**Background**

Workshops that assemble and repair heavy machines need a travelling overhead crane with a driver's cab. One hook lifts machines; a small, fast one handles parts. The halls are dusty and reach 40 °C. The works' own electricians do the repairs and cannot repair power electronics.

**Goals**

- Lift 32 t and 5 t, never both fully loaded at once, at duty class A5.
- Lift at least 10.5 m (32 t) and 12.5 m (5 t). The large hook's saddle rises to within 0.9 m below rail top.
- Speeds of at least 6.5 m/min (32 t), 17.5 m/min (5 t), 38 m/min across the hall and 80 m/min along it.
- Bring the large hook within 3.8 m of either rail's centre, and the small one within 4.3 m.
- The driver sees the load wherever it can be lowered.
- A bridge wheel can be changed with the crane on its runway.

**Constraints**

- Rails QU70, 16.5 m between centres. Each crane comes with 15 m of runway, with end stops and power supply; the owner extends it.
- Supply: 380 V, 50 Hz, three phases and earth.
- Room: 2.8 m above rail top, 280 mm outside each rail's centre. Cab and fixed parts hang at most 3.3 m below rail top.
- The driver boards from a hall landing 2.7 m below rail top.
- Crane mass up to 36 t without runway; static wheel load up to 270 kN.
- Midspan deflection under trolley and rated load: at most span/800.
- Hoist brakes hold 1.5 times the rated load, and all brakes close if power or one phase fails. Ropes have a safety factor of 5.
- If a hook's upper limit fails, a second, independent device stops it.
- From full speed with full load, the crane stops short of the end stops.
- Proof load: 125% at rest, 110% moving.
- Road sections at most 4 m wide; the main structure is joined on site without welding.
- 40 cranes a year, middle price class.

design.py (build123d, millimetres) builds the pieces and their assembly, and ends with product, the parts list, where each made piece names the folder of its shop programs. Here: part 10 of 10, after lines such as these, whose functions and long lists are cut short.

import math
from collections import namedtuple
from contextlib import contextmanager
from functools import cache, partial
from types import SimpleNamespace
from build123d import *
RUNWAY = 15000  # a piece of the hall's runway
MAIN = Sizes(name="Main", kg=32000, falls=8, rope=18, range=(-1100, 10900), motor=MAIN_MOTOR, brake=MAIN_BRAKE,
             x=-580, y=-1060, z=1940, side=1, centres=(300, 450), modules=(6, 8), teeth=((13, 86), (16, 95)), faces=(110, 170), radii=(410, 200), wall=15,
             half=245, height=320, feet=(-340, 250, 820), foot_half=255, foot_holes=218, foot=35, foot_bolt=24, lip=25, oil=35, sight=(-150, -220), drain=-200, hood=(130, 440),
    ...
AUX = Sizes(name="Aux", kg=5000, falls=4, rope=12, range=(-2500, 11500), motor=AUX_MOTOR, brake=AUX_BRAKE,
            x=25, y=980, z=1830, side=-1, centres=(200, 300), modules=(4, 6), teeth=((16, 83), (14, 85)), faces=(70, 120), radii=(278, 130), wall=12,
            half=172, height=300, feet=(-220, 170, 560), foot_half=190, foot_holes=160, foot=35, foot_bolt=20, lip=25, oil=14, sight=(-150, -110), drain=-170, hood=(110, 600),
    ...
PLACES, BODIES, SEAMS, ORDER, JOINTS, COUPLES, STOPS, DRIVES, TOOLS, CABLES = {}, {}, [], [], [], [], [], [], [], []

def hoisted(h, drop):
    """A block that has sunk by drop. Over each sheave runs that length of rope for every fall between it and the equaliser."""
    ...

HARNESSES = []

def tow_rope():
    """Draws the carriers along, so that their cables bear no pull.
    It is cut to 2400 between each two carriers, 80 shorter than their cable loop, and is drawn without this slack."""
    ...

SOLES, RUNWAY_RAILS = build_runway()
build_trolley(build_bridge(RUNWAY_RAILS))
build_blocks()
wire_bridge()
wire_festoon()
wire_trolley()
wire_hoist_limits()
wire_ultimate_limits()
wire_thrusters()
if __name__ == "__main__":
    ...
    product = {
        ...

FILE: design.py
        # Supply: 380 V, 50 Hz, three phases and earth from four shrouded rails through four insulated collectors and 3 x 70 + 35 mm2 to the supply cabinet:
        #   isolator (worked and padlocked from outside), breaker 160 A, line contactor, distribution block. Each cabinet's stud bonds the steelwork to PE.
        # Main hoist: 55 kW at 40% duty, stator 115 A, rotor 185 A. 4x35 to the hoist cabinet (breaker set to 115 A, reversing contactor) and on to the festoon (3x35);
        #   its rotor by 3x70 (two 4x25 in the festoon) back to the main resistor bank, whose three steps come by 3x70 each to the rotor contactors.
        #   A load is landed against the motor's torque (raise contactor, all resistance in); the lower contactor runs with the rotor shorted, at 630 rpm at most.
        # Auxiliary hoist: 22 kW, stator 46 A, rotor 70 A. Breaker D50, 4x10 to its cam controller in the hoist console, 7x16 to the festoon (4x10 and 3x16)
        #   and 7x10 to its resistors.
        # Long and cross travel: three motors of 7.5 kW, stator 18 A, rotor 27 A, each with its breaker D20. 10x4 to the travel console, and from its controllers
        #   7x4 to each bridge motor and to the festoon, and 19x2.5 to the resistors. Each brake thruster has a 4x1.5 from fuses of 2 A in its motor's terminal box.
        # 220 V, 7.8 A, from the transformer ahead of the line contactor, D10 before it and its own fuse of 10 A behind: two lamps and the cooler (3x1.5 each), the 24 V supply, and through
        #   the safety relay the coils of all contactors (7x1.5 to the hoist cabinet), which take up to 750 VA to pull in. The PLC works them by interposing relays.
        # 24 V DC, 5 A: PLC, relays, switches and the bell, which hangs on its button. The phase relay feeds the safety relay, so a lost phase sets every brake.
        #   Both channels of the safety relay run through both ultimate limits (5x0.75), the switches of hatch, cab door and gate (6x0.34) and the emergency stop.
        #   It starts with all levers in neutral and the line contactor's mirror contact shut (25x1 to the hoist console, 7x1 on to the other).
        #   To lower a block off its ultimate limit the back-out key is held: it bridges S11 and S21 to aux-clear 1 and 2, through contacts of both hoist
        #   controllers that open on raising. Doors and emergency stop stay in the circuit.
        # Limits: each has its own core and PLC input: four for the travels (3x0.5), and top, bottom and overload of each hoist (7x0.75 to the trolley's terminal
        #   box, and on by a screened 14x1). All are on while the way is clear. A contact for each way of each lever tells the PLC where the driver is going:
        #   it drops the main hoist's contactor, or for the other motions the line contactor, only while a lever points into its limit, so he can always back out.
        "cables": CABLES + [tow_rope()],
        "harnesses": HARNESSES,
        "order": ORDER,
        "show": [{"move": {**hoisted(AUX, -1800), **hoisted(MAIN, 2400)}, "seconds": 2},
                 {"move": {**hoisted(MAIN, -600), "main hook swivel": 90, "main hook balls": 45}, "seconds": 1.5},
                 {"move": {"cross travel": 3800, "long travel": 1300}, "seconds": 2},
                 {"move": {"cross travel": -2600, "long travel": -1200}, "seconds": 2.5}],
        "stands": False,
        "mounted": SOLES,
        "tolerances": {"together": [[f"{h.name} gear case base", f"{h.name} gear case lid"] for h in (MAIN, AUX)]},
        "carries": [{"on": [f"{h.name} hook-1"], "newtons": round(9.81 * h.kg)} for h in (MAIN, AUX)],
        "fills": [{"in": f"{h.name} gear case base-1", "of": "mineral oil", "litres": h.oil} for h in (MAIN, AUX)],
        "spec": {"grams": 35_000_000,
                 "size": [16990, RUNWAY, None], "volts": 380, "watts": 101_000,
                 "work": [{"drive": f"{h.name.lower()} hoist", "by": "motor", "out": f"{h.name.lower()} hoist", "travel": h.range[1] - h.range[0],
                           "newtons": round(9.81 * h.kg), "rated": rating["rated"]} for h, rating in zip((AUX, MAIN), DRIVES[-2:])],
                 "mates": [["Travel motor-1", "IEC 160M feet"], ["Travel drive pad-1", "IEC 160M base"],
                           ["Bridge driven axle-1", "keyed shaft 90"], ["Trolley driven axle-1", "keyed shaft 70"],
                           ["Main input pinion-1", "keyed shaft 55"], ["Aux input pinion-1", "keyed shaft 45"]]},
    }
